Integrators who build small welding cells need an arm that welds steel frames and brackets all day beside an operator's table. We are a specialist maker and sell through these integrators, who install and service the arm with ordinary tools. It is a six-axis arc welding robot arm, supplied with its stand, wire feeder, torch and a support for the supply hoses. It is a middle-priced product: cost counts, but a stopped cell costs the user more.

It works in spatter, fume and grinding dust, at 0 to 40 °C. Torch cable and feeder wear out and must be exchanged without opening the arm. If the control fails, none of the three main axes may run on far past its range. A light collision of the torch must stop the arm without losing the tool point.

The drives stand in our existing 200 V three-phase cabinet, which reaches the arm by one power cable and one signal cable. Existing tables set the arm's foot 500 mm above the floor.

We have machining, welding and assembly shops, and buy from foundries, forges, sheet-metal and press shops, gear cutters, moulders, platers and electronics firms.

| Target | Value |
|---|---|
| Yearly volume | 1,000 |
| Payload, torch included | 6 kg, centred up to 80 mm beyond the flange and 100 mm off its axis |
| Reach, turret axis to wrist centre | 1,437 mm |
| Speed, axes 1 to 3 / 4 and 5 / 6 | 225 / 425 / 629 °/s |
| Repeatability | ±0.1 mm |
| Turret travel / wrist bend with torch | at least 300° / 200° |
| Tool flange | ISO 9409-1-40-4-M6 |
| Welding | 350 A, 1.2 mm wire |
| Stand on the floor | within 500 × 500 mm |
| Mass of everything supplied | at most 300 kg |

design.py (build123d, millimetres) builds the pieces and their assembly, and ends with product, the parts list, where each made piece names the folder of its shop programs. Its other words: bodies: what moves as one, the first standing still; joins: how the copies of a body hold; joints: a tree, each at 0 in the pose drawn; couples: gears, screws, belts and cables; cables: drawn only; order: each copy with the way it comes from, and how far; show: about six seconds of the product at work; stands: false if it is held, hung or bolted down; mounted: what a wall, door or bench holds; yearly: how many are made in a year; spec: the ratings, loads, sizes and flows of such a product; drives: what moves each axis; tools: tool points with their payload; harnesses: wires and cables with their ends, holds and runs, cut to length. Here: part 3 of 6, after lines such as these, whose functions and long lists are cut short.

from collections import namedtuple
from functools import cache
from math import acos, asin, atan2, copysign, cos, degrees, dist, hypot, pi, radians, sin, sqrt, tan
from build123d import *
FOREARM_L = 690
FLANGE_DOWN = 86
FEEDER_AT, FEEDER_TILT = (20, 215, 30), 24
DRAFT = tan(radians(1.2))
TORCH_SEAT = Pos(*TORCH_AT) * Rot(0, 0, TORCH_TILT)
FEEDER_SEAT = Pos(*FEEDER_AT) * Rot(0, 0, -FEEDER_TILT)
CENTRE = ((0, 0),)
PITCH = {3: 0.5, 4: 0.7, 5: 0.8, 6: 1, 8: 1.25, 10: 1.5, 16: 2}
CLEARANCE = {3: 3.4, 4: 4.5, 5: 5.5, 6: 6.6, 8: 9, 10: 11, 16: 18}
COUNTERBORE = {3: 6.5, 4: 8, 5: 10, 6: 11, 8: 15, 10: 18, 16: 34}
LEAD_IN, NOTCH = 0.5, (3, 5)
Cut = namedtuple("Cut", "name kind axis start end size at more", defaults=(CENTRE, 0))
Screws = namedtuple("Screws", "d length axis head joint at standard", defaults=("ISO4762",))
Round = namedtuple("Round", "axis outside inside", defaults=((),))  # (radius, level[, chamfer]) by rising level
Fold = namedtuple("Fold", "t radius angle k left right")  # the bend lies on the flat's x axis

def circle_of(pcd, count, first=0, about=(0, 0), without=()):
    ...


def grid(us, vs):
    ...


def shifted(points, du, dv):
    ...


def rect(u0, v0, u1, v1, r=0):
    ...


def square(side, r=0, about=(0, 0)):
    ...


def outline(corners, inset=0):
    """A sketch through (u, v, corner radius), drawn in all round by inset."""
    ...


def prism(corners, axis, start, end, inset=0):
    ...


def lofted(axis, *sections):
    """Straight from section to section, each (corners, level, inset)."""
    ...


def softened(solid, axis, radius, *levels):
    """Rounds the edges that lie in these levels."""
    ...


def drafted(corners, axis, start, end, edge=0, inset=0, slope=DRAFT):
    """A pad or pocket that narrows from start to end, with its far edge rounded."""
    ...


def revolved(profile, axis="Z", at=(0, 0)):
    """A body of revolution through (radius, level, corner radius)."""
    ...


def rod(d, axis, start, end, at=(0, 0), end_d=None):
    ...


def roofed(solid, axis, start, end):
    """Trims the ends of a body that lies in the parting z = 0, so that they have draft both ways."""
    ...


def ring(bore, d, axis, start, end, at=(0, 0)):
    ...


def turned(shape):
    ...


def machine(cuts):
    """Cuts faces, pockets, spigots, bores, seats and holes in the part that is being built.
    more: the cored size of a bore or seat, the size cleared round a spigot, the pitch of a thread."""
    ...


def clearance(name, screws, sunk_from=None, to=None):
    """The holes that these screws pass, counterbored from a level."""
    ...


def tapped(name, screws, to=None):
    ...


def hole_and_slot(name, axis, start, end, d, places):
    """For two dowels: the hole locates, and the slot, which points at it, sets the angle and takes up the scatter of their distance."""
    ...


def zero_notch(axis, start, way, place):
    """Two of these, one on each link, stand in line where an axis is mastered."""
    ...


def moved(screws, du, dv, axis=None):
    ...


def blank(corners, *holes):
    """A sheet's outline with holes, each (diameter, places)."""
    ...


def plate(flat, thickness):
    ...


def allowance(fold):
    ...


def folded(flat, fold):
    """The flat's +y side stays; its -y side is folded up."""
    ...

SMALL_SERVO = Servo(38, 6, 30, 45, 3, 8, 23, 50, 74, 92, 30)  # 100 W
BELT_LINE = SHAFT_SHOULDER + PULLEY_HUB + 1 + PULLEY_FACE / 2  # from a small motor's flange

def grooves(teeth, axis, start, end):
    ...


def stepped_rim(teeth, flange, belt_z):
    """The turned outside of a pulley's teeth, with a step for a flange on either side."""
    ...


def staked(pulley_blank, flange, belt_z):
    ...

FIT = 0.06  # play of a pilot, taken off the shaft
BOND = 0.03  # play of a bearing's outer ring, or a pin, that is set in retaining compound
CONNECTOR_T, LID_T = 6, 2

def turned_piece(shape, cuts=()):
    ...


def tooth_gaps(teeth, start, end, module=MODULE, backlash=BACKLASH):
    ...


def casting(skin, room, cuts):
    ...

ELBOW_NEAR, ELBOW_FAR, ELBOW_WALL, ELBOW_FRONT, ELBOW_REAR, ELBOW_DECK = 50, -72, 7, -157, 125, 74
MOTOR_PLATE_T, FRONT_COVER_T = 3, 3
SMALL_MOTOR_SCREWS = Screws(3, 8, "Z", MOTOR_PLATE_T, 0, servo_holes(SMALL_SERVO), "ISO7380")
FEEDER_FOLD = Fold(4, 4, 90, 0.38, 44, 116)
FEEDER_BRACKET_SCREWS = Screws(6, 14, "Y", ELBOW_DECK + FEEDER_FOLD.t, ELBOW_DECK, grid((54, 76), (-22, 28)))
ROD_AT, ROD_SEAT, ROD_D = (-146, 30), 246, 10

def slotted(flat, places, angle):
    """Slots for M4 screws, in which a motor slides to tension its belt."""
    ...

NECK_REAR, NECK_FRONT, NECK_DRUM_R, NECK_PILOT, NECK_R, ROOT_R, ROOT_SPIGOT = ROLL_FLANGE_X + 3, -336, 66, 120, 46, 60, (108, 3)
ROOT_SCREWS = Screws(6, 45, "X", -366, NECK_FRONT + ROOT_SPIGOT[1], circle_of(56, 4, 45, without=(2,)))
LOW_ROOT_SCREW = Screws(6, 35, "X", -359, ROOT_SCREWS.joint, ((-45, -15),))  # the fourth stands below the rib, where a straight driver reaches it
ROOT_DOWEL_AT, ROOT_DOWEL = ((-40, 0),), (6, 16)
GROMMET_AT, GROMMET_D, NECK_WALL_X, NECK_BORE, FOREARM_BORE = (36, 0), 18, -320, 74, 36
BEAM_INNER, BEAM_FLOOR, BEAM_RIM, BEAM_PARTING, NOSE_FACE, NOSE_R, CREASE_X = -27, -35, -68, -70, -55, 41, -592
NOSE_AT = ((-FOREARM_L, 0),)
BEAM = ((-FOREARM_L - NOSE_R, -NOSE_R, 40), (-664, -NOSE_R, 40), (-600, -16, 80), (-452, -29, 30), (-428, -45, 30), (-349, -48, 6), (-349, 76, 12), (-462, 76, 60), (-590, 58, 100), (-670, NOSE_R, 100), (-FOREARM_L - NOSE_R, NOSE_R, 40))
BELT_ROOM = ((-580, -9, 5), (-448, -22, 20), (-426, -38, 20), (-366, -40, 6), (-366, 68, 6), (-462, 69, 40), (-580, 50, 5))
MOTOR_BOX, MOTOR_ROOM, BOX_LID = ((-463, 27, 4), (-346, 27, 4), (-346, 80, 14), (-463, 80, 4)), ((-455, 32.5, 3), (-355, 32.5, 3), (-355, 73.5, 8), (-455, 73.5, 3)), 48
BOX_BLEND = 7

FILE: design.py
BEAM_RIB = ((-578, -7), (-578, -13.5), (-354, -35.5), (-354, -27.5))  # along the beam's lower edge, rising to the root flange
BEAM_RIB_SIDE = ((-577, BEAM_INNER - 3.5), (-577, BEAM_INNER - 1), (-355, 22), (-355, BEAM_INNER - 3.5))
MOTOR_5_AT, MOTOR_5_SEAT, BEND_TEETH = (-433, 53), -54, (36, 24)
MOTOR_6_AT, MOTOR_6_SEAT, TWIST_TEETH = (-391.7, 53), -63, (24, 24)
MOTOR_PLATE_SLOTS = grid((-11, 11), (-32,))
MOTOR_PLATE_SCREWS = Screws(4, 10, "Z", MOTOR_PLATE_T, 0, MOTOR_PLATE_SLOTS)
# Flat hollow strain wave unit of size 17 with its crossed roller bearing
BEND_D, BEND_TOP, BEND_PILOT, BEND_OUT, BEND_OUT_D, BEND_IN_D, BEND_IN_END = 78, -39, 44, -36.5, 50, 18, -77
BEND_KEY = (4, 1.5)  # width, and how far it stands out of the input shaft
BEND_UNIT_SCREWS = Screws(3, 20, "Z", -43.5, NOSE_FACE, circle_of(69, 8, 22.5))
COVER_T, COVER_TOP = 4, -97
FOREARM_HOOD = ((-718, -27, 26), (-650, -27, 60), (-600, -8, 60), (-368, 4, 12), (-368, 75, 14), (-460, 75, 60), (-718, 23, 26))
FOREARM_COVER_SCREWS = Screws(3, 8, "Z", BEAM_RIM - COVER_T + 0.5, BEAM_RIM, (*circle_of(70, 4, 45, *NOSE_AT, (0, 3)), (-588, 53.5), (-588, -12.5), (-450, -26), (-358, -40), (-358, 18)), "ISO7380")
BOX_LID_SCREWS = Screws(3, 8, "Z", BOX_LID + LID_T, BOX_LID, ((-458, 35), (-458, 72), (-351.5, 40)), "ISO7380")
ACCESS_FOLD = Fold(1.5, 1.5, 28, 0.38, -11, 48)
ACCESS_SCREWS = Screws(3, 8, "Z", BEAM_INNER + ACCESS_FOLD.t, BEAM_INNER, grid((CREASE_X + 9,), (-6, 43)))
FOREARM_CUTS = [
    Cut("rim", "face", "Z", BEAM_PARTING - 4, BEAM_RIM, rect(-738, -54, -340, 86)),
    Cut("motor 6 plate seat", "pocket", "Z", BEAM_RIM, MOTOR_6_SEAT, rect(-23, -45, 23, -14, 4.2), (MOTOR_6_AT,)),
    Cut("motor 5 plate seat", "pocket", "Z", BEAM_RIM, MOTOR_5_SEAT, rect(-29, -50, 21, -14, 4.2), (MOTOR_5_AT,)),
    *(Cut("motor plate threads", "tap", "Z", z, z + 8.5, 4, shifted(MOTOR_PLATE_SLOTS, *p), PITCH[4]) for p, z in ((MOTOR_5_AT, MOTOR_5_SEAT), (MOTOR_6_AT, MOTOR_6_SEAT))),
    tapped("cover screw", FOREARM_COVER_SCREWS),
    Cut("nose face", "bore", "Z", NOSE_FACE + 6, NOSE_FACE, 2 * NOSE_R + 4, NOSE_AT),
    Cut("bend unit seat", "seat", "Z", NOSE_FACE, BEAM_RIM, BEND_PILOT, NOSE_AT),
    tapped("bend unit screw", moved(BEND_UNIT_SCREWS, -FOREARM_L, 0)),
    zero_notch("Z", NOSE_FACE, -1, (-FOREARM_L - NOSE_R, 0)),
    Cut("lid face", "pocket", "Z", ROOT_R, BOX_LID, rect(-472, 25, -345, 90, 4.2)),
    tapped("lid screw", BOX_LID_SCREWS),
    tapped("access plate screw", ACCESS_SCREWS),
    Cut("root face", "bore", "X", ROOT_SCREWS.joint + 3, ROOT_SCREWS.joint, 2 * ROOT_R + 2),
    Cut("root spigot", "spigot", "X", ROOT_SCREWS.joint, NECK_FRONT - 0.3, ROOT_SPIGOT[0] - FIT, more=150),
    Cut("lead way", "pocket", "X", ROOT_SCREWS.joint, -360, ((25.5, -11.5, 5.2), (50, -11.5, 5.2), (50, 12, 12), (43, 27, 5.2), (25.5, 27, 5.2))),
    Cut("dowel hole", "drill", "X", ROOT_SCREWS.joint, ROOT_SCREWS.joint - 9, ROOT_DOWEL[0] + 0.1, ROOT_DOWEL_AT),
    Cut("root screw holes", "drill", "X", ROOT_SCREWS.joint, ROOT_SCREWS.head - 1, CLEARANCE[6], ROOT_SCREWS.at),
    Cut("low root screw hole", "drill", "X", ROOT_SCREWS.joint, LOW_ROOT_SCREW.head - 1, CLEARANCE[6], LOW_ROOT_SCREW.at),
]


@cache
def forearm_skin():
    slant = tan(radians(ACCESS_FOLD.angle))
    walls = drafted(MOTOR_BOX, "Z", BEAM_PARTING, BOX_LID + 2, slope=0.8 * DRAFT)
    with BuildPart() as box:  # with its blend into the beam
        add([walls, prism(MOTOR_BOX, "Z", BEAM_INNER - 4, BEAM_INNER, -BOX_BLEND - 2)])
        fillet(box.faces().filter_by(Plane.XY).sort_by(Axis.Z)[-2].inner_wires()[0].edges(), BOX_BLEND)
        add(prism(rect(-480, 10, ROOT_SCREWS.head + 1, 70), "Z", BEAM_INNER - 2, 0), mode=Mode.INTERSECT)
        add(walls)
    with BuildPart() as skin:
        add(drafted(BEAM, "Z", BEAM_PARTING, BEAM_INNER, 3))
        add(prism(((CREASE_X + 10, BEAM_INNER + 10 * slant), (CREASE_X + (NOSE_FACE + 2 - BEAM_INNER) / slant, NOSE_FACE + 2), (-740, NOSE_FACE + 2), (-740, 0)), "Y", -60, 90), mode=Mode.SUBTRACT)
        add(drafted(((-552, -9, 1), (-424, -20, 4), (-424, 4, 14), (-552, -3, 2)), "Z", BEAM_INNER + 1, BEAM_INNER - 3, slope=0.2), mode=Mode.SUBTRACT)
        add(drafted(BEAM_RIB, "Z", BEAM_INNER - 4, 30) & prism(BEAM_RIB_SIDE, "Y", -60, 0))
        add(box.part)
        add(revolved(((0, ROOT_SCREWS.joint + 2), (ROOT_R, ROOT_SCREWS.joint + 2), (ROOT_R, -344, 1), (ROOT_R - 2.5, -344), (ROOT_R - 2.5, -351, 5), (40, -358, 10), (0, -358)), "X"))
        add([prism(rect(-29, -30, 30, 28, 8), "X", -356, ROOT_SCREWS.head), rod(14, "X", -348, LOW_ROOT_SCREW.head, *LOW_ROOT_SCREW.at)])
    return skin.part


@cache
def forearm_room():
    with BuildPart() as room:
        add(drafted(BELT_ROOM, "Z", BEAM_PARTING - 1, BEAM_FLOOR, 3))
        add(prism(rect(-459, 11, -371, 40, 3), "Z", MOTOR_6_SEAT - 2, 0), mode=Mode.SUBTRACT)  # pad of the motor plates
        add(prism(MOTOR_ROOM, "Z", BEAM_PARTING - 1, BOX_LID + 4))
    return room.part


def forearm_bore():
    return rod(FOREARM_BORE, "X", ROOT_SCREWS.head - 2, ROOT_SCREWS.joint + 4)


def make_forearm():
    return casting(forearm_skin(), [forearm_room(), forearm_bore()], FOREARM_CUTS)


FOREARM_COVER_CUTS = [
    Cut("joint face", "face", "Z", BEAM_RIM + 6, BEAM_RIM, rect(-738, -54, -342, 82)),
    Cut("screw holes", "drill", "Z", BEAM_RIM, BEAM_RIM - COVER_T, CLEARANCE[3], FOREARM_COVER_SCREWS.at),
    Cut("spot faces", "bore", "Z", BEAM_RIM - COVER_T - 3, FOREARM_COVER_SCREWS.head, 6, FOREARM_COVER_SCREWS.at),
]


@cache
def forearm_cover_skin():
    return drafted(BEAM, "Z", BEAM_RIM + 2, BEAM_RIM - COVER_T) + drafted(FOREARM_HOOD, "Z", BEAM_RIM, COVER_TOP, 6, slope=4 * DRAFT)


@cache
def forearm_cover_room():
    return drafted(FOREARM_HOOD, "Z", BEAM_RIM + 3, COVER_TOP + COVER_T, 2, COVER_T - 0.3, 4 * DRAFT)


def make_forearm_cover():
    return casting(forearm_cover_skin(), forearm_cover_room(), FOREARM_COVER_CUTS)


def box_lid_flat():
    return blank(((-462, 28, 4), (-347, 28, 4), (-347, 79, 13), (-462, 79, 4)), (CLEARANCE[3], BOX_LID_SCREWS.at))

def motor_plate_flat():
    return slotted(blank(rect(-20, -40, 20, 19.5, 3), (SMALL_SERVO.pilot + 0.3, CENTRE), (CLEARANCE[3], SMALL_MOTOR_SCREWS.at)), MOTOR_PLATE_SLOTS, 0)


ACCESS_SEAT = Location(Plane((CREASE_X + ACCESS_FOLD.radius * tan(radians(ACCESS_FOLD.angle / 2)) - allowance(ACCESS_FOLD) / 2 - 0.9, 0, ACCESS_SCREWS.head), (0, 1, 0), (0, 0, -1)))


def access_plate_flat():
    edge = ((-11, 15, 2), (48, 15, 2), (48, -12, 10), (39, -42, 3), (-11, -42, 3))
    return blank(edge, (CLEARANCE[3], [(y, x - ACCESS_SEAT.position.X) for x, y in ACCESS_SCREWS.at]))


def make_box_lid():
    return plate(box_lid_flat(), LID_T)


@cache
def make_motor_plate():
    return plate(motor_plate_flat(), MOTOR_PLATE_T)


def make_access_plate():
    return folded(access_plate_flat(), ACCESS_FOLD)


# ---------------------------------------------------------------- wrist and axis 6
WRIST_R, WRIST_TOP, WRIST_LOW, WRIST_FACE, WRIST_BACK, WRIST_FLOOR = 37.5, -35, -73, -15, -38, -27
# The twist shaft drives the hypoid pinion through an idler. Spur gears and hypoid set share one sealed room, filled with grease
SPUR_MODULE, SPUR_TEETH, IDLER_TEETH, SPUR_BACKLASH, SPUR_LOW, SPUR_TOP = 0.8, 20, 42, 0.05, -26.5, -21.5
SPUR_SPAN, SPUR_TIP, IDLER_TIP = SPUR_MODULE * (SPUR_TEETH + IDLER_TEETH) / 2, SPUR_MODULE * (SPUR_TEETH / 2 + 1), SPUR_MODULE * (IDLER_TEETH / 2 + 1)
PINION_DOWN = 46
PINION_AT = (sqrt(4 * SPUR_SPAN ** 2 - PINION_DOWN ** 2), -PINION_DOWN)
IDLER_AT, PINION_TURN = (PINION_AT[0] / 2, PINION_AT[1] / 2), degrees(atan2(PINION_AT[1], PINION_AT[0]))
SPINDLE_D, STUD_D, SPUR_KEY = 6, 8, (2, 0.9)
SPINDLE_FLAT = SPINDLE_D / 2 - 0.5  # under the pulley's set screw
SMALL_BEARING, SHAFT_BEARING, SHAFT_SEAL = (SPINDLE_D, 13, 5), (8, 16, 5), (8, 14, 4)
PINION_BEARING = (8, 22, 7)  # a preloaded angular contact pair; the thrust, 460 N rated and 1,230 N peak, loads one with 0.12 C and 0.4 C0
# Two chosen shims set the hypoid mesh: one over the crossed roller bearing for the wheel's depth, one under the cap for the pinion's distance
WHEEL_SHIM, PINION_SHIM, SHIM_RANGE, SHIM_STEP = (50, 54.9, 0.5), (16, 21.9, 1), 0.2, 0.02
TWIST_BEARING, TWIST_SEAL, TOP_SEAL = (30, 55, 10), (50, 58, 4), (22, 28, 4)
TWIST_BEARING_Y, CROWN_TOP, CROWN_BORE, CROWN_NUT = -72, -52.2, 26, (25, 34, 4)
CAP_FACE, CAP_T, CAP_STOCK, PLUG_D, PLUG_PILOT, PLUG_SHOULDER = 38, 4, 1, 27, 25, -32.5
CROWN_SEAT, CAP_BEARING_Z = TWIST_BEARING_Y + TWIST_BEARING[2], CAP_FACE - PINION_SHIM[2] - PINION_BEARING[2]
# The bearing plug is turned 0.03 past touching, which is more than 40 K of warming take away. Sealant closes its thread,
# and a brass-tipped set screw in the corner of the body locks it
PLUG_LOCK_TURN, PLUG_LOCK_L = -45, 5
PLUG_LOCK_THREAD = Cut("plug lock thread", "tap", "X", 19.5, PLUG_D / 2 - 1, 3, ((0, WRIST_BACK + 3),), PITCH[3])
PLUG_LOCK_SEAT = Pos(*PINION_AT) * Rot(0, 0, PLUG_LOCK_TURN)
PINION_BOSS = ((-22, -56, 5), (1, -56, 5), (8, -60.5, 5), (36, -60.5, 5), (36, -32, 5), (8, -32, 5), (1, -36, 5), (-22, -36, 5))
BEND_OUTPUT_SCREWS = Screws(3, 12, "Z", WRIST_FLOOR - 4, BEND_OUT, circle_of(38, 12, PINION_TURN, without=(0, 1, 11)))
IDLER_SCREW = Screws(4, 8, "Z", SPUR_TOP, SPUR_TOP - 0.2, CENTRE, "ISO7380")
WRIST_COVER_T, WRIST_COVER_H, WRIST_COVER_LOW = 3, 6, -31
WRIST_COVER_SCREWS = Screws(3, 10, "Z", WRIST_FACE + WRIST_COVER_T, WRIST_FACE, ((-19, 22), (19, 22), (-30, -17), (31, -17)))
PINION_CAP_SCREWS = Screws(3, 12, "Z", CAP_FACE + CAP_T, CAP_FACE, (*grid((-16, 3), (-PINION_DOWN,)), *grid((31,), (-PINION_DOWN - 9, 9 - PINION_DOWN))))
WRIST_GREASE_PLUGS = Screws(4, 6, "X", -38.5, -38, grid((-48,), (-5.5, 5.5)), "ISO7380")
WRIST_DRAIN_PLUG = Screws(5, 6, "X", 35, 34, ((0, -22),), "ISO4026")  # at the far end of the gears
CLAMP_RING_SCREWS = Screws(3, 14, "Y", WRIST_LOW - 7, WRIST_LOW, circle_of(66, 8, 22.5))
POINTER_RIB = ((-35, 10), (-34.5, 29, 3), (-22.5, 39, 3), (-18, 30), (-18, 10))  # takes the pointer by which axis 6 is mastered; two screws close its threads
POINTER_SCREWS = Screws(3, 6, "Y", WRIST_LOW, WRIST_LOW + 0.5, ((-29, 29), (-23.5, 33.5)))
# The tool flange is ISO 9409-1-40-4-M6: 50 across, four M6 and a dowel hole of 6 on a circle of 40, a pilot bore of 25.
FLANGE_D, FLANGE_PILOT, FLANGE_BORE, FLANGE_DOWEL_AT = 50, 25, 17, ((-20, 0),)
ADAPTER_LOW, BRACKET_TOP, BRACKET_LOW = -FLANGE_DOWN - 13, -111, -124
ADAPTER_SCREWS = Screws(6, 12, "Y", -FLANGE_DOWN - 6, -FLANGE_DOWN, circle_of(40, 4, 45))
BRACKET_SCREWS = Screws(8, 30, "Y", BRACKET_LOW, BRACKET_TOP, ((-61, 0), (-44, 0)))
FIN = ((-35, -42, 3), (-35, 35, 34), (36, 35, 34), (36, -64, 14), (-2, -64, 8))
WRIST_CUTS = [
    Cut("back", "face", "Z", WRIST_BACK - 3, WRIST_BACK, rect(-38, -66, 38, 38)),
    Cut("idler stud hole", "ream", "Z", WRIST_BACK, SPUR_LOW + 1, STUD_D, (IDLER_AT,)),
    Cut("bend output seat", "seat", "Z", WRIST_BACK, BEND_OUT, BEND_OUT_D),
    Cut("twist shaft bearing seat", "seat", "Z", BEND_OUT, BEND_OUT + SHAFT_BEARING[2], SHAFT_BEARING[1] + BOND),
    Cut("shaft seal seat", "ream", "Z", BEND_OUT + SHAFT_BEARING[2], WRIST_FLOOR + 2, SHAFT_SEAL[1]),
    Cut("bend output screw holes", "drill", "Z", BEND_OUT, WRIST_FLOOR + 2, CLEARANCE[3], BEND_OUTPUT_SCREWS.at),
    Cut("plug bore", "bore", "Z", WRIST_BACK, PLUG_SHOULDER + 2.2, PLUG_D - 1, (PINION_AT,)),
    Cut("plug seat", "ream", "Z", PLUG_SHOULDER + 2.2, SPUR_TOP + 1.5, PLUG_PILOT, (PINION_AT,)),
    Cut("plug thread", "thread", "Z", WRIST_BACK, PLUG_SHOULDER + 0.6, PLUG_D, (PINION_AT,), 1),
    zero_notch("Z", WRIST_BACK, 1, (FIN[0][0] + 0.5, 0)),
    Cut("cover face", "pocket", "Z", WRIST_FACE + 3, WRIST_FACE, rect(-46, WRIST_COVER_LOW - 0.5, 46, 44, 6.5)),
    Cut("spur gear room", "bore", "Z", WRIST_FACE, WRIST_FLOOR, 47),
    Cut("bend output screw counterbores", "bore", "Z", WRIST_FLOOR, BEND_OUTPUT_SCREWS.head, COUNTERBORE[3], BEND_OUTPUT_SCREWS.at),
    tapped("cover screw", WRIST_COVER_SCREWS),
    Cut("cap face", "face", "Z", CAP_FACE + 3, CAP_FACE, rect(-24, -62, 38, -31)),
    Cut("pinion bearing seat", "seat", "Z", CAP_FACE, CAP_BEARING_Z - 0.5, PINION_BEARING[1], (PINION_AT,)),
    Cut("pinion way", "drill", "Z", CAP_BEARING_Z, SPUR_TOP, 13, (PINION_AT,)),
    tapped("cap screw", PINION_CAP_SCREWS),
    Cut("grease plug face", "face", "X", WRIST_GREASE_PLUGS.head - 3, WRIST_GREASE_PLUGS.head, rect(-56, -13, -40, 13)),
    Cut("grease ports", "tap", "X", WRIST_GREASE_PLUGS.head, -23, WRIST_GREASE_PLUGS.d, WRIST_GREASE_PLUGS.at, PITCH[WRIST_GREASE_PLUGS.d]),
    Cut("drain thread", "tap", "X", 36, 22, WRIST_DRAIN_PLUG.d, WRIST_DRAIN_PLUG.at, PITCH[WRIST_DRAIN_PLUG.d]),
    Cut("ring face", "face", "Y", WRIST_LOW - 4, WRIST_LOW, square(86)),
    Cut("twist bearing seat", "seat", "Y", WRIST_LOW, CROWN_SEAT + WHEEL_SHIM[2], TWIST_BEARING[1], more=46),
    Cut("crown wheel room", "bore", "Y", CROWN_SEAT + WHEEL_SHIM[2], -40, 52),
    Cut("top seal seat", "seat", "Y", -40, WRIST_COVER_LOW - 0.5, TOP_SEAL[1]),
    tapped("clamp ring screw", CLAMP_RING_SCREWS),
    tapped("pointer", POINTER_SCREWS)._replace(start=WRIST_LOW),
]


@cache
def wrist_skin():
    with BuildPart() as skin:
        add(roofed(revolved(((0, WRIST_TOP + 2), (WRIST_R - 3.5, WRIST_TOP + 2), (WRIST_R, WRIST_TOP - 1.5), (WRIST_R, WRIST_LOW - 4), (0, WRIST_LOW - 4)), "Y"), "Y", WRIST_TOP + 0.8, WRIST_LOW - 2.8))
        add(drafted(FIN, "Z", WRIST_FACE + 2, WRIST_BACK - 2))
        add(drafted(PINION_BOSS, "Z", 0, CAP_FACE + 2))
        add(roofed(prism(POINTER_RIB, "Y", -56, WRIST_LOW - 4), "Y", -58, WRIST_LOW - 2.6))
        pad = rect(WRIST_GREASE_PLUGS.head - 2, -54, -30, -42, 2)
        add(lofted("Z", (pad, -11, 0.3), (pad, 0, 0), (pad, 11, 0.3)))
    return skin.part


@cache
def wrist_room():
    way = Rot(0, 0, PINION_TURN)
    with BuildPart() as room:
        add(rod(49, "Y", WRIST_LOW - 6, -41.5))
        add(rod(43.5, "Z", WRIST_FLOOR + 1.6, WRIST_FACE + 4))
        add([rod(2 * IDLER_TIP + 3, "Z", SPUR_LOW - 1.5, SPUR_TOP + 1.5, IDLER_AT), rod(10.5, "Z", SPUR_TOP, WRIST_FACE + 4, IDLER_AT)])
        add([way * prism(rect(start, -half, start + SPUR_SPAN, half), "Z", SPUR_LOW - 1.5, SPUR_TOP + 1.5) for start, half in ((0, IDLER_TIP + 1.4), (SPUR_SPAN, 10.5))])
    return room.part


def make_wrist_body():
    lock = PLUG_LOCK_SEAT * rod(PLUG_LOCK_THREAD.size, "X", PLUG_LOCK_THREAD.start, PLUG_LOCK_THREAD.end, *PLUG_LOCK_THREAD.at)
    return casting(wrist_skin(), [wrist_room(), lock], WRIST_CUTS)


def wrist_cover_flat():
    return blank(((-34, WRIST_COVER_LOW, 4), (35, WRIST_COVER_LOW, 4), (35, 34, 33), (-34, 34, 33)))


def pinion_cap_flat():
    return blank(PINION_BOSS)


WRIST_COVER_BULGE = ((-28, WRIST_COVER_LOW + 2, 10), (29, WRIST_COVER_LOW + 2, 10), (29, 29, 28), (-28, 29, 28))
WRIST_COVER_CUTS = [Cut("screw reliefs", "bore", "Z", WRIST_COVER_H, WRIST_COVER_T, 9, WRIST_COVER_SCREWS.at), Cut("screw holes", "drill", "Z", WRIST_COVER_T, 0, CLEARANCE[3], WRIST_COVER_SCREWS.at)]


def make_wrist_cover():
    with BuildPart() as cover:
        extrude(wrist_cover_flat(), WRIST_COVER_T, dir=(0, 0, 1))
        add(prism(WRIST_COVER_BULGE, "Z", WRIST_COVER_T, WRIST_COVER_H))
        machine(WRIST_COVER_CUTS)
    return cover.part


PINION_CAP_CUTS = [Cut("joint face", "face", "Z", 0, CAP_STOCK, rect(-24, -62, 38, -31)), Cut("screw holes", "drill", "Z", CAP_STOCK, CAP_STOCK + CAP_T, CLEARANCE[3], PINION_CAP_SCREWS.at)]


def make_pinion_cap():
    with BuildPart() as cap:
        extrude(pinion_cap_flat(), CAP_STOCK + CAP_T, dir=(0, 0, 1))
        machine(PINION_CAP_CUTS)
    return cap.part


def make_bend_unit_housing():
    with BuildPart() as housing:
        add([turned(Round("Z", ((BEND_D / 2, NOSE_FACE), (BEND_D / 2, BEND_TOP, 0.8)))), rod(BEND_PILOT - FIT, "Z", NOSE_FACE, NOSE_FACE - 4)])
        add(Rot(0, 0, 160) * prism(rect(BEND_D / 2 - 3, -7, BEND_D / 2 + 4, 7, 1.5), "Z", NOSE_FACE + 2, BEND_TOP - 2))  # mastering lug
        add([rod(BEND_OUT_D + 0.1, "Z", BEND_TOP, -50), rod(BEND_IN_D + 0.1, "Z", BEND_TOP, BEAM_RIM)], mode=Mode.SUBTRACT)
        machine([*clearance("screw", BEND_UNIT_SCREWS, BEND_TOP), zero_notch("Z", BEND_TOP, -1, (-BEND_D / 2, 0))._replace(end=NOSE_FACE)])
    return housing.part


def make_bend_unit_output():
    with BuildPart() as output:
        add(ring(BEND_IN_D + 0.1, BEND_OUT_D - FIT, "Z", -49.9, BEND_OUT))
        add(rod(28.2, "Z", -50, -44.9), mode=Mode.SUBTRACT)
        machine([tapped("screw", BEND_OUTPUT_SCREWS)])
    return output.part


def make_bend_unit_input():
    with BuildPart() as shaft:
        add([ring(9, BEND_IN_D - BOND, "Z", BEND_IN_END, BEND_OUT - 1), ring(9, 28, "Z", -49.9, -45)])
        add(ring(9, BEND_IN_D + 4, "Z", BEND_BELT_Z + 4, BEND_BELT_Z + 8))
        add(prism(rect(7, -BEND_KEY[0] / 2, BEND_IN_D / 2 + BEND_KEY[1], BEND_KEY[0] / 2), "Z", BEND_BELT_Z - 4, BEND_BELT_Z + 4))
        add(rod(SMALL_BEARING[1] + BOND, "Z", BEND_IN_END, BEND_IN_END + SMALL_BEARING[2]), mode=Mode.SUBTRACT)
    return shaft.part


BEND_BELT_Z, TWIST_BELT_Z = MOTOR_5_SEAT - BELT_LINE, MOTOR_6_SEAT - BELT_LINE
TWIST_END, TWIST_SET_Z, TWIST_HUB_R = TWIST_BELT_Z - 9.5, TWIST_BELT_Z - 6.5, 8
BEND_PULLEY_FLANGE, TWIST_PULLEY_FLANGE = (28, 34, 38), (18, 24, 28)  # bore, flat, rim
BEND_PULLEY = Round("Z", stepped_rim(BEND_TEETH[0], BEND_PULLEY_FLANGE, BEND_BELT_Z),
                    ((BEND_IN_D / 2, BEND_BELT_Z - 4, 0.4), (BEND_IN_D / 2, BEND_BELT_Z + 4, 0.4)))
BEND_PULLEY_CUTS = [grooves(BEND_TEETH[0], "Z", BEND_BELT_Z + 4, BEND_BELT_Z - 4)]
BEND_KEYWAY = (BEND_KEY[0], BEND_IN_D / 2 + BEND_KEY[1] + 0.3)
TWIST_PULLEY = Round("Z", ((TWIST_HUB_R, TWIST_END, 0.4), (TWIST_HUB_R, TWIST_BELT_Z - 4), *stepped_rim(TWIST_TEETH[0], TWIST_PULLEY_FLANGE, TWIST_BELT_Z),
                           (4, TWIST_BELT_Z + 4), (4, BEND_IN_END)), ((SPINDLE_D / 2, TWIST_END), (SPINDLE_D / 2, BEND_IN_END)))
TWIST_PULLEY_CUTS = [grooves(TWIST_TEETH[0], "Z", TWIST_BELT_Z + 3.5, TWIST_BELT_Z - 4.2), Cut("set screw thread", "tap", "X", TWIST_HUB_R, 2, 3, ((0, TWIST_SET_Z),), PITCH[3])]
TWIST_SHOULDER = BEND_IN_END + SMALL_BEARING[2]
TWIST_SHAFT = Round("Z", ((SPINDLE_D / 2, TWIST_END, 0.4), (SPINDLE_D / 2, TWIST_SHOULDER), (SHAFT_BEARING[0] / 2, TWIST_SHOULDER, 0.3), (SHAFT_BEARING[0] / 2, SPUR_LOW),
                          (SPUR_TIP, SPUR_LOW), (SPUR_TIP, SPUR_TOP)))
TWIST_SHAFT_CUTS = [Cut("flat", "pocket", "X", SPINDLE_D / 2 + 0.2, SPINDLE_FLAT, rect(-8, -4, 8, 4, 3.2), ((0, TWIST_SET_Z - 1.5),))]
IDLER_GEAR = Round("Z", ((IDLER_TIP, SPUR_LOW), (IDLER_TIP, SPUR_TOP)), (((SMALL_BEARING[1] + BOND) / 2, SPUR_LOW, 0.3), ((SMALL_BEARING[1] + BOND) / 2, SPUR_TOP, 0.3)))
IDLER_STUD = Round("Z", ((STUD_D / 2 + 0.02, BEND_OUT, 0.3), (STUD_D / 2 + 0.02, SPUR_LOW, 0.3), (SPINDLE_D / 2 - 0.005, SPUR_LOW), (SPINDLE_D / 2 - 0.005, IDLER_SCREW.joint, 0.3)))
IDLER_STUD_CUTS = [tapped("screw", IDLER_SCREW)]
PINION_GEAR = Round("Z", ((5.5, WRIST_FLOOR), (5.5, SPUR_LOW), (SPUR_TIP, SPUR_LOW), (SPUR_TIP, SPUR_TOP)), ((PINION_BEARING[0] / 2, WRIST_FLOOR), (PINION_BEARING[0] / 2, SPUR_TOP)))
SPUR_KEYWAY = (SPUR_KEY[0], PINION_BEARING[0] / 2 + SPUR_KEY[1] + 0.1)
PLUG_FLOOR = WRIST_FLOOR - PINION_BEARING[2]
BEARING_PLUG = Round("Z", ((PLUG_D / 2, WRIST_BACK, 0.6), (PLUG_D / 2, PLUG_SHOULDER, 0.6), (PLUG_PILOT / 2 - 0.015, PLUG_SHOULDER),
                           (PLUG_PILOT / 2 - 0.015, WRIST_FLOOR, 0.3)))  # sets the preload of the hypoid pinion's bearings
BEARING_PLUG_CUTS = [Cut("bearing seat", "seat", "Z", WRIST_FLOOR, PLUG_FLOOR, PINION_BEARING[1]),
                     Cut("relief", "bore", "Z", PLUG_FLOOR, PLUG_FLOOR - 0.5, 17),
                     Cut("spanner holes", "drill", "Z", WRIST_BACK, WRIST_BACK + 2.2, 2.5, grid((-10, 10), (0,)))]
CROWN_PRESS = CROWN_BORE + 0.04
NUT_SEAT = CROWN_SEAT + 5
TOOL_FLANGE = Round("Y", ((FLANGE_D / 2, -FLANGE_DOWN, 0.5), (FLANGE_D / 2, TWIST_BEARING_Y - 1.5, 0.8), (18.5, TWIST_BEARING_Y - 1.5), (18.5, TWIST_BEARING_Y), (TWIST_BEARING[0] / 2, TWIST_BEARING_Y),
                          (TWIST_BEARING[0] / 2, CROWN_SEAT - 0.3, 0.4), (CROWN_PRESS / 2, CROWN_SEAT - 0.3), (CROWN_PRESS / 2, NUT_SEAT - 1.5, 0.3), (CROWN_NUT[0] / 2, NUT_SEAT - 1.5),
                          (CROWN_NUT[0] / 2, NUT_SEAT + 5, 0.7), (TOP_SEAL[0] / 2, NUT_SEAT + 5), (TOP_SEAL[0] / 2, WRIST_TOP + 1, 0.8)),
                    ((FLANGE_PILOT / 2, -FLANGE_DOWN, 0.5), (FLANGE_PILOT / 2, 6 - FLANGE_DOWN), (FLANGE_BORE / 2, 6 - FLANGE_DOWN), (FLANGE_BORE / 2, WRIST_TOP + 1, 0.5)))
TOOL_FLANGE_CUTS = [tapped("tool screw", ADAPTER_SCREWS), Cut("dowel hole", "ream", "Y", -FLANGE_DOWN, 6 - FLANGE_DOWN, 6, FLANGE_DOWEL_AT), zero_notch("Y", -FLANGE_DOWN, 1, (FLANGE_D / 2, 0))]
CLAMP_RING_FACE = WRIST_LOW - SHIM_RANGE - 0.1  # stands off the body, so that the screws clamp the bearing's outer ring on any shim
CLAMP_RING = Round("Y", ((WRIST_R, CLAMP_RING_SCREWS.head, 0.8), (WRIST_R, CLAMP_RING_FACE), (TWIST_BEARING[1] / 2 - FIT / 2, CLAMP_RING_FACE), (TWIST_BEARING[1] / 2 - FIT / 2, TWIST_BEARING_Y, 0.3)),
                   ((TWIST_SEAL[1] / 2, CLAMP_RING_SCREWS.head, 0.4), (TWIST_SEAL[1] / 2, CLAMP_RING_SCREWS.head + TWIST_SEAL[2]), (25.4, CLAMP_RING_SCREWS.head + TWIST_SEAL[2]), (25.4, TWIST_BEARING_Y)))
CLAMP_RING_CUTS = [*clearance("screw", CLAMP_RING_SCREWS), Cut("zero mark", "drill", "Y", CLAMP_RING_SCREWS.head, WRIST_LOW, NOTCH[0], ((32.5, 0),))]


def keyway(shape, width, reach):
    return Cut("keyway", "slit", "Z", shape.outside[0][1], shape.outside[-1][1], rect(0, -width / 2, reach, width / 2))


def bend_pulley_blank():
    return turned_piece(BEND_PULLEY, [*BEND_PULLEY_CUTS, keyway(BEND_PULLEY, *BEND_KEYWAY)])


def twist_pulley_blank():
    return turned_piece(TWIST_PULLEY, TWIST_PULLEY_CUTS)


def make_bend_pulley():
    return staked(bend_pulley_blank(), BEND_PULLEY_FLANGE, BEND_BELT_Z)


def make_twist_pulley():
    return staked(twist_pulley_blank(), TWIST_PULLEY_FLANGE, TWIST_BELT_Z)


def spur_gear(shape, teeth, cuts=()):
    with BuildPart() as gear:
        add(turned(shape))
        machine(cuts)
        add(tooth_gaps(teeth, SPUR_LOW - 1, SPUR_TOP + 1, SPUR_MODULE, SPUR_BACKLASH), mode=Mode.SUBTRACT)
    return gear.part


def make_twist_shaft():
    return spur_gear(TWIST_SHAFT, SPUR_TEETH, TWIST_SHAFT_CUTS)


def make_idler_gear():
    return spur_gear(IDLER_GEAR, IDLER_TEETH)


def make_pinion_gear():
    return spur_gear(PINION_GEAR, SPUR_TEETH, [keyway(PINION_GEAR, *SPUR_KEYWAY)])


def make_idler_stud():
    return turned_piece(IDLER_STUD, IDLER_STUD_CUTS)


def make_bearing_plug():
    return turned_piece(BEARING_PLUG, BEARING_PLUG_CUTS)


def make_tool_flange():
    return turned_piece(TOOL_FLANGE, TOOL_FLANGE_CUTS)


def make_clamp_ring():
    return turned_piece(CLAMP_RING, CLAMP_RING_CUTS)


# Wheel and pinion are bought as a lapped pair and run in bearings of the wrist body; their teeth are drawn as smooth blanks
def make_crown_wheel():
    with BuildPart() as wheel:
        add(revolved(((CROWN_BORE / 2, CROWN_SEAT), (18.5, CROWN_SEAT), (18.5, CROWN_SEAT + 1), (24, CROWN_SEAT + 1), (24, CROWN_TOP - 0.1), (18.5, CROWN_TOP - 0.1), (18, NUT_SEAT), (CROWN_BORE / 2, NUT_SEAT)), "Y"))
    return wheel.part


def make_hypoid_pinion():
    r, near = PINION_BEARING[0] / 2, CAP_BEARING_Z
    with BuildPart() as pinion:
        add(turned(Round("Z", ((r, PLUG_FLOOR, 0.4), (r, SPUR_TOP), (5.3, SPUR_TOP), (5.3, 4), (6.2, 5), (6.2, 15), (5.3, 16), (5.3, near), (r, near), (r, near + PINION_BEARING[2], 0.4)))))
        add(prism(rect(0, -SPUR_KEY[0] / 2, r + SPUR_KEY[1], SPUR_KEY[0] / 2), "Z", SPUR_LOW, SPUR_TOP))
    return pinion.part


def make_crown_nut():
    with BuildPart() as nut:
        add(ring(*CROWN_NUT[:2], "Z", 0, CROWN_NUT[2]))
        with PolarLocations(CROWN_NUT[1] / 2, 4):
            Box(3.6, 4, 3 * CROWN_NUT[2], mode=Mode.SUBTRACT)
    return nut.part


# ---------------------------------------------------------------- torch
ADAPTER = ((33, -33, 32), (33, 33, 32), (-16, 33, 30), (-36, 15, 8), (-70, 15, 4), (-70, -15, 4), (-36, -15, 8), (-16, -33, 30))
ADAPTER_TOP = 2 - FLANGE_DOWN
TORCH_DOWEL, BRACKET_DOWELS, HOLDER_DOWELS = (4, 12), ((-65, 10), (-40, -10)), grid((32,), (-45, -67))  # they keep the tool point
ADAPTER_CUTS = [
    Cut("flange seat", "seat", "Y", ADAPTER_TOP, -FLANGE_DOWN, FLANGE_D + FIT),
    Cut("dowel hole", "drill", "Y", -FLANGE_DOWN, -FLANGE_DOWN - 7, 6.1, FLANGE_DOWEL_AT),
    Cut("step", "pocket", "Y", BRACKET_TOP, ADAPTER_LOW, rect(-34, -50, 50, 50, 11)),
    Cut("cable way", "drill", "Y", ADAPTER_LOW, -FLANGE_DOWN, FLANGE_BORE),
    *clearance("flange screw", ADAPTER_SCREWS, ADAPTER_LOW),
    tapped("bracket screw", BRACKET_SCREWS),
    *hole_and_slot("bracket dowel", "Y", BRACKET_TOP, BRACKET_TOP + 7, TORCH_DOWEL[0], BRACKET_DOWELS),
]
HOLDER_HOLES = grid((32,), (-35, -56))
HOLDER_HALF, HOLDER_L, HOLDER_LUG, SENSOR_D, BRACKET_HALF = 20, 115, 8, 32, 15
HOLDER_SCREWS = Screws(6, 20, "Z", HOLDER_LUG, 0, HOLDER_HOLES)
CLAMP_SCREWS = Screws(4, 20, "Z", 9, -1.5, grid((-21,), (-22, -66)))
TORCH_BRACKET = ((-91, BRACKET_TOP, 4), (-30, BRACKET_TOP, 1), (-30, BRACKET_LOW, 1), (-73, BRACKET_LOW, 4.2), (-66, -208, 3), (-82, -208, 3))
TORCH_BRACKET_CUTS = [
    Cut("holder seat", "pocket", "Z", BRACKET_HALF, 0, rect(-104, -222, -52, -157, 9)),
    tapped("holder screw", HOLDER_SCREWS._replace(at=[tuple((TORCH_SEAT * Pos(*p)).position)[:2] for p in HOLDER_HOLES]), -BRACKET_HALF),
    Cut("adapter screw holes", "drill", "Y", BRACKET_TOP, BRACKET_LOW, CLEARANCE[8], BRACKET_SCREWS.at),
    Cut("adapter dowel holes", "ream", "Y", BRACKET_TOP, BRACKET_TOP - TORCH_DOWEL[1] / 2, TORCH_DOWEL[0], BRACKET_DOWELS),
    Cut("holder dowel holes", "ream", "Z", 0, -TORCH_DOWEL[1] / 2, TORCH_DOWEL[0], [tuple((TORCH_SEAT * Pos(*p)).position)[:2] for p in HOLDER_DOWELS]),
]
HOLDER_BODY, HOLDER_EDGE = ((-27, 0, 7), (20, 0, 7), (20, -HOLDER_L, 7), (-20, -HOLDER_L, 7), (-27, -82, 60)), 3
HOLDER = (*HOLDER_BODY[:2], (20, -27, 6.5), (42, -27, 4), (42, -73, 4), (20, -73, 6.5), *HOLDER_BODY[2:])
HOLDER_CUTS = [
    Cut("torch bore", "ream", "Y", 0, -HOLDER_L, SENSOR_D),
    Cut("lug, outer side", "pocket", "Z", HOLDER_HALF, HOLDER_LUG, rect(20, -88, 56, -12, 9)),
    Cut("lug, bracket side", "pocket", "Z", -HOLDER_HALF, 0, rect(20, -88, 56, -12, 9)),
    *clearance("bracket screw", HOLDER_SCREWS),
    *hole_and_slot("dowel", "Z", HOLDER_LUG, -0.5, TORCH_DOWEL[0], HOLDER_DOWELS),
    *clearance("clamp screw", CLAMP_SCREWS, HOLDER_HALF, 0.5),
    tapped("clamp screw", CLAMP_SCREWS),
    Cut("slit", "slit", "Z", 1.5, -1.5, rect(-29, -HOLDER_L - 2, -14, 2)),
]
# The holder clamps the shock sensor's housing. The torch stands in it on a sprung ball seat; a crash tilts it, which opens the switch
SENSOR_BORE, SENSOR_PIVOT, SENSOR_TILT, STEM_D = 29, -60, 3, 18
NECK_D, NECK_TOP, NECK_STRAIGHT, NECK_BEND, NECK_BEND_R, NECK_END = 16, -124, 40, 34, 50, 44
# The gooseneck is a copper conductor in an insulating sleeve and a dead steel jacket. Its keyed spigot passes an O-ring in the stem,
# and the union nut, which bears on the jacket's collar, presses it on the socket's floor
CONDUCTOR_D, CONDUCTOR_BORE, NECK_SLEEVE_D, NECK_SPIGOT, NECK_COLLAR, NECK_KEY = 13, 8.5, 14.6, 15, (21, 6), rect(6, -1.5, 8, 1.5)
STEM_END, STEM_THREAD, STEM_SHOULDER, TORCH_NUT_END, INSULATOR_L = NECK_TOP - NECK_SPIGOT + 1, 24, -120, -158, 32
NECK_O_RING, NECK_O_RING_Y = (CONDUCTOR_D, 1.5), NECK_TOP - 4
NOZZLE_THREAD, NOZZLE_SEAT, NOZZLE_END, DIFFUSER_THREAD, TIP_REAR, TIP_SHOULDER, TIP_END = 20, -20, 58, 10, 15, 22, 56
WIRE_LINER, WIRE_LINER_SEAT, GAS_WAY_AT = (4, 1.6), NECK_TOP + 10, (4.5, 0)
GOOSENECK_SEAT = Pos(0, NECK_TOP) * Rot(90, 0, 0)
TIP_SEAT = GOOSENECK_SEAT * Pos(NECK_BEND_R, 0, NECK_STRAIGHT) * Rot(0, NECK_BEND, 0) * Pos(-NECK_BEND_R, 0, NECK_END)
NUT_SHOULDER = NECK_TOP - NECK_SPIGOT - NECK_COLLAR[1]
TORCH_NUT = Round("Y", ((15, TORCH_NUT_END, 1.5), (17, -132), (17, STEM_SHOULDER + 2, 1)),
                  ((NECK_D / 2 + 0.1, TORCH_NUT_END), (NECK_D / 2 + 0.1, NUT_SHOULDER), (STEM_THREAD / 2, NUT_SHOULDER), (STEM_THREAD / 2, STEM_SHOULDER + 2)))
JACKET_SHORT = 6  # the jacket ends this far from the live diffuser
INSULATOR = Round("Z", ((11.5, -INSULATOR_L, 1.5), (11.5, NOZZLE_SEAT, 0.3), (NOZZLE_THREAD / 2, NOZZLE_SEAT), (NOZZLE_THREAD / 2, 0, 0.6)),
                  ((NECK_D / 2, -INSULATOR_L), (NECK_D / 2, -JACKET_SHORT), (NECK_SLEEVE_D / 2, -JACKET_SHORT), (NECK_SLEEVE_D / 2, 0)))
NOZZLE = Round("Z", ((11.5, NOZZLE_SEAT, 0.3), (11.5, 14), (10.5, 16), (10.5, 38), (8, NOZZLE_END)),
               ((NOZZLE_THREAD / 2, NOZZLE_SEAT), (NOZZLE_THREAD / 2, 4), (8.5, 4), (8.5, 34), (6.5, 42), (6.5, NOZZLE_END)))
DIFFUSER = Round("Z", ((DIFFUSER_THREAD / 2, -DIFFUSER_THREAD - 2, 0.6), (DIFFUSER_THREAD / 2, 0), (6.5, 0), (6.5, 3), (5, 5), (5, TIP_SHOULDER, 0.5)),
                 ((3.25, -DIFFUSER_THREAD - 2), (3.25, 11), (2.5, 11.3), (2.5, TIP_SHOULDER)))
DIFFUSER_CUTS = [Cut("tip thread", "thread", "Z", TIP_SHOULDER, TIP_REAR - 2, 6, CENTRE, PITCH[6]), *(Cut("gas holes", "drill", axis, 5, -5, 2, ((0, 8),)) for axis in "XY")]
CONTACT_TIP = Round("Z", ((3, TIP_REAR, 0.6), (3, TIP_SHOULDER), (4, TIP_SHOULDER), (4, TIP_END - 10), (2.5, TIP_END)))
CONTACT_TIP_CUTS = [Cut("wire lead-in", "drill", "Z", TIP_REAR, TIP_END - 13, 2.5), Cut("wire bore", "drill", "Z", TIP_END, TIP_END - 13, 1.4)]
DIFFUSER_FLATS, TIP_FLATS = (Cut("spanner flats", "pocket", "Z", start, end, rect(-5, -10, 5, 10, 4.2), grid((-across / 2 - 5, across / 2 + 5), (0,)))
                             for across, start, end in ((11, 0, 5), (7, TIP_END - 5, TIP_END - 17)))


def milled(corners, axis, start, end, cuts):
    with BuildPart() as piece:
        add(prism(corners, axis, start, end))
        machine(cuts)
    return piece.part


def make_torch_adapter():
    return milled(ADAPTER, "Y", BRACKET_TOP, ADAPTER_TOP, ADAPTER_CUTS)


def make_torch_bracket():
    return milled(TORCH_BRACKET, "Z", -BRACKET_HALF, BRACKET_HALF, TORCH_BRACKET_CUTS)


def make_torch_holder():
    with BuildPart() as holder:
        add(softened(prism(HOLDER_BODY, "Z", -HOLDER_HALF, HOLDER_HALF), "Z", HOLDER_EDGE, -HOLDER_HALF, HOLDER_HALF))
        extrude(outline(HOLDER), HOLDER_LUG, dir=(0, 0, 1))
        machine(HOLDER_CUTS)
    return holder.part


def sensor_ball(play=0):
    return Pos(0, SENSOR_PIVOT) * Rot(90, 0, 0) * Solid.make_sphere(STEM_D / 2 + 4 + play)


def make_sensor_housing():
    """Its rim stops on the holder, and its key stands in the holder's slit."""
    r = SENSOR_D / 2 - 0.01
    inside = ((SENSOR_BORE / 2, -HOLDER_L), (SENSOR_BORE / 2, SENSOR_PIVOT - 7), (11, SENSOR_PIVOT - 7), (11, SENSOR_PIVOT + 7), (SENSOR_BORE / 2, SENSOR_PIVOT + 7), (SENSOR_BORE / 2, 3))
    with BuildPart() as housing:
        add(turned(Round("Y", ((r, -HOLDER_L, 0.5), (r, 0), (19, 0), (19, 3, 0.5)), inside)))
        add(prism(rect(-18.5, -1.4, -15, 1.4), "Y", -12, 0))
        add(sensor_ball(0.05), mode=Mode.SUBTRACT)
    return housing.part


def make_torch_body():
    """An insulated stem under the torch cable's coupling; the wire runs down its middle, and the gas beside it."""
    outside = ((STEM_THREAD / 2, STEM_END, 0.8), (STEM_THREAD / 2, STEM_SHOULDER), (STEM_D / 2, STEM_SHOULDER), (STEM_D / 2, 6), (18, 6), (18, 22), (26, 26), (26, 70, 5), (14, 70), (14, 96))
    socket, liner = CONDUCTOR_D / 2 + 0.02, WIRE_LINER[0] / 2 + 0.05
    with BuildPart() as body:
        add([turned(Round("Y", outside)), sensor_ball()])
        add(revolved(((0, STEM_END), (socket, STEM_END), (socket, NECK_TOP), (CONDUCTOR_BORE / 2, NECK_TOP), (CONDUCTOR_BORE / 2, NECK_TOP + 6), (liner, NECK_TOP + 6),
                      (liner, WIRE_LINER_SEAT), (1, WIRE_LINER_SEAT), (1, 96), (0, 96)), "Y"), mode=Mode.SUBTRACT)
        add([rod(4, "Y", 96, NECK_TOP + 2, GAS_WAY_AT), rod(CONDUCTOR_D + 2.4, "Y", NECK_O_RING_Y - 1, NECK_O_RING_Y + 1), prism(NECK_KEY, "Y", STEM_END, STEM_END + 7)], mode=Mode.SUBTRACT)
    return body.part


def make_torch_boot():
    """Leather, laced tight round the coupling: drawn 5 % under its size."""
    with BuildPart() as boot:
        add(revolved(((17.1, 6), (21, 6), (20, 20, 3), (33, 34, 12), (31, 52, 3), (33, 66, 14), (23, 92, 3), (24, 96), (13.3, 96), (13.3, 70), (21, 70), (24.7, 65), (24.7, 26), (17.1, 22)), "Y"))
    return boot.part


def bent_rod(d, bore, first, angle, radius, last):
    """Up the z axis, then bent toward +x."""
    with BuildPart() as bent:
        with BuildLine(Plane.XZ) as path:
            Line((0, 0), (0, first))
            bend = CenterArc((radius, first), radius, 180, -angle)
            PolarLine(bend @ 1, last, 90 - angle)
        with BuildSketch():
            Circle(d / 2)
            if bore:
                Circle(bore / 2, mode=Mode.SUBTRACT)
        sweep(path=path.wire())
    return bent.part


def make_gooseneck():
    with BuildPart() as neck:
        add(bent_rod(CONDUCTOR_D, CONDUCTOR_BORE, NECK_STRAIGHT, NECK_BEND, NECK_BEND_R, NECK_END))
        add(prism(NECK_KEY, "Z", NECK_SPIGOT - 7, NECK_SPIGOT))
        add(GOOSENECK_SEAT.inverse() * TIP_SEAT * rod(DIFFUSER_THREAD, "Z", 0, -DIFFUSER_THREAD - 4), mode=Mode.SUBTRACT)
    return neck.part


def make_gooseneck_sleeve():
    return bent_rod(NECK_SLEEVE_D, CONDUCTOR_D, NECK_STRAIGHT - NECK_SPIGOT, NECK_BEND, NECK_BEND_R, NECK_END)

def make_gooseneck_jacket():
    with BuildPart() as jacket:
        add(bent_rod(NECK_D, NECK_SLEEVE_D, NECK_STRAIGHT - NECK_SPIGOT, NECK_BEND, NECK_BEND_R, NECK_END - JACKET_SHORT))
        add(ring(NECK_SLEEVE_D, NECK_COLLAR[0], "Z", 0, NECK_COLLAR[1]))
        add(rod(NECK_COLLAR[0], "Z", 0, 2), mode=Mode.SUBTRACT)  # it stands back from the live key
    return jacket.part


def make_wire_liner():
    """Caught between its seat in the torch body and the contact tip."""
    return bent_rod(*WIRE_LINER, NECK_STRAIGHT + WIRE_LINER_SEAT - NECK_TOP, NECK_BEND, NECK_BEND_R, NECK_END + TIP_REAR)


def make_torch_nut():
    return turned_piece(TORCH_NUT, [Cut("spanner flats", "pocket", "Y", TORCH_NUT_END, NUT_SHOULDER, square(20), grid((-23.5, 23.5), (0,)))])


def make_insulator():
    return turned_piece(INSULATOR)


def make_nozzle():
    return turned_piece(NOZZLE)


def make_diffuser():
    return turned_piece(DIFFUSER, [*DIFFUSER_CUTS, DIFFUSER_FLATS])


def make_contact_tip():
    return turned_piece(CONTACT_TIP, [*CONTACT_TIP_CUTS, TIP_FLATS])


# ---------------------------------------------------------------- wire feeder and cable support
# In the feeder's frame the wire runs along x and leaves at the origin.
FEEDER_SIDE, ROLL_AT, FEED_ROLL_D = 16, (95, -20), 40
# The feeder's body carries the welding current. The bracket bears only on its insulating foot, whose blind inserts take the screws;
# the foot stands 5 proud of the drive plate, and its skirt covers the plate beyond the bracket's edge
FEEDER_LOW, FEEDER_FOOT_LOW, FEEDER_SKIRT_TOP, FEEDER_FOOT_SIDE = -66, -90, -54, FEEDER_SIDE + 5
FEEDER_SCREWS = Screws(6, 16, "Z", FEEDER_FOOT_SIDE + FEEDER_FOLD.t, FEEDER_FOOT_SIDE, grid((30, 100), (-80,)))
FEEDER_MOTOR_SCREWS = Screws(5, 16, "Z", FEEDER_SIDE - 8, FEEDER_SIDE, circle_of(62, 5, 160, ROLL_AT, (3, 4)))
FEEDER_SHIFT = FEEDER_FOLD.t + FEEDER_FOLD.radius - allowance(FEEDER_FOLD) / 2
FEEDER_BRACKET_SEAT = Location(Plane((160, ELBOW_DECK + FEEDER_SHIFT, FEEDER_AT[2] + FEEDER_SCREWS.head), (-1, 0, 0), (0, 0, -1)))
FEEDER_MOTOR_SEAT = Pos(122, -12, 34) * Rot(0, 0, 42)
FEEDER_INLET, CONNECTOR_END, CONNECTOR_SHELL_SCREWS = 232, -170, ((-47, 16), (-133, 12))
ROD_RISE, ROD_BEND, ROD_BEND_R, ROD_L, ROD_IN, ROD_THREAD = 23, 69, 20, 190, 15, 23
ROD_NUT = (16, 5)  # flats, height; one locks the rod, and two clamp the saddle
ROD_FOOT = Location(Plane((ROD_AT[0], ROD_SEAT - ROD_IN, ROD_AT[1]), (-1, 0, 0), (0, 1, 0)))
SADDLE_T, SADDLE_BACK, SADDLE_UP, SADDLE_BORE = 12, 18, 32, 40
SADDLE_SEAT = ROD_FOOT * Pos(ROD_BEND_R, 0, ROD_RISE) * Rot(0, ROD_BEND, 0) * Pos(-ROD_BEND_R, 0, ROD_L - SADDLE_BACK)
SADDLE_CUTS = [Cut("rod thread", "tap", "Z", SADDLE_T, 0, ROD_D, CENTRE, PITCH[ROD_D])]


def feeder_bracket_flat():
    edge = ((44, -87, 5), (116, -87, 5), (116, 12, 3), (128, 12, 3), (166, 50, 4), (157, 68, 5), (54, 22, 30), (10, 22, 6), (10, 12, 3), (44, 12, 3))
    web = [tuple((FEEDER_BRACKET_SEAT.inverse() * FEEDER_SEAT * Pos(*p)).position)[:2] for p in FEEDER_SCREWS.at]
    seat = FEEDER_BRACKET_SEAT.position
    return blank(edge, (CLEARANCE[6], web), (CLEARANCE[6], [(seat.X - x, z - seat.Z + FEEDER_SHIFT) for x, z in FEEDER_BRACKET_SCREWS.at]))


def make_feeder_bracket():
    return folded(feeder_bracket_flat(), FEEDER_FOLD)


def make_feeder_foot():
    with BuildPart() as foot:
        add(prism(rect(6, FEEDER_FOOT_LOW, 118, FEEDER_LOW, 3), "Z", -26, FEEDER_FOOT_SIDE))
        add(prism(rect(4, FEEDER_LOW - 6, 136, FEEDER_SKIRT_TOP, 3), "Z", FEEDER_SIDE, FEEDER_FOOT_SIDE))
        add(rod(80, "Z", FEEDER_SIDE, FEEDER_FOOT_SIDE, ROLL_AT), mode=Mode.SUBTRACT)
        machine([tapped("screw", FEEDER_SCREWS)])
    return foot.part


def make_feeder_body():
    with BuildPart() as feeder:
        add(prism(rect(12, FEEDER_LOW, 124, FEEDER_LOW + 4), "Z", -26, 10))  # sole
        add(prism(((12, FEEDER_LOW), (120, FEEDER_LOW), (140, -30, 20), (132, 30, 8), (12, 30, 4)), "Z", 8, FEEDER_SIDE))  # drive plate
        add(prism(rect(0, -16, 44, 16, 3), "Z", -16, 10))  # outlet block
        add([rod(30, "Z", -6, 8, (ROLL_AT[0], 15.1)), prism(((46, 20, 4), (126, 32, 4), (126, 42, 4), (46, 32, 4)), "Z", -10, 12), rod(18, "Y", 40, 78, (120, 0))])  # pressure roll, lever, knob
        add([prism(rect(118, -72, 208, FEEDER_LOW), "Z", -26, -4), prism(rect(202, -72, 208, 14), "Z", -26, 14), rod(10, "X", 124, 204), prism(rect(120, -10, 136, 10), "Z", -8, 10)])  # inlet guide
        add([drafted(rect(10, -52, 54, 46, 3), "Z", FEEDER_SIDE - 1, 56, 2, slope=0), *(rod(7, "Z", 56, 58, (18, y)) for y in (-42, 36))])  # box of the gas valve and the terminals
        add(revolved(((0, 208), (13, 208), (13, 216), (9, 216), (9, 222), (11, 222), (11, FEEDER_INLET, 2), (0, FEEDER_INLET)), "X"))  # conduit coupling
        add([rod(5, "Y", 0, 28, (212, 0)), prism(rect(200, 22, 224, 32, 4), "Z", -1.5, 1.5)])  # its wing screw
        add(rod(20, "X", 0, 16), mode=Mode.SUBTRACT)
        add(rod(10.1, "Z", 8, FEEDER_SIDE, ROLL_AT), mode=Mode.SUBTRACT)
        machine([tapped("screw", FEEDER_SCREWS), *clearance("motor screw", FEEDER_MOTOR_SCREWS)])
    return feeder.part


def make_feeder_motor():
    with BuildPart() as motor:
        add(revolved(((0, FEEDER_SIDE), (39, FEEDER_SIDE), (39, 48, 5), (22, 54), (0, 54)), "Z", ROLL_AT))  # worm gear case
        add(FEEDER_MOTOR_SEAT * revolved(((0, -10), (17, -10), (17, 10), (28, 10), (28, 16), (26, 16), (26, 78), (28, 78), (28, 104, 10), (0, 104)), "X", (0, 10)))
        add([rod(3, "Z", 50, 54, p) for p in circle_of(32, 8, 0, ROLL_AT) + circle_of(14, 4, 0, ROLL_AT)], mode=Mode.SUBTRACT)
        add([rod(10.1, "Z", FEEDER_SIDE, 44, ROLL_AT), rod(40.2, "Z", 23.9, 36.1, ROLL_AT)], mode=Mode.SUBTRACT)
        machine([tapped("screw", FEEDER_MOTOR_SCREWS)])
    return motor.part
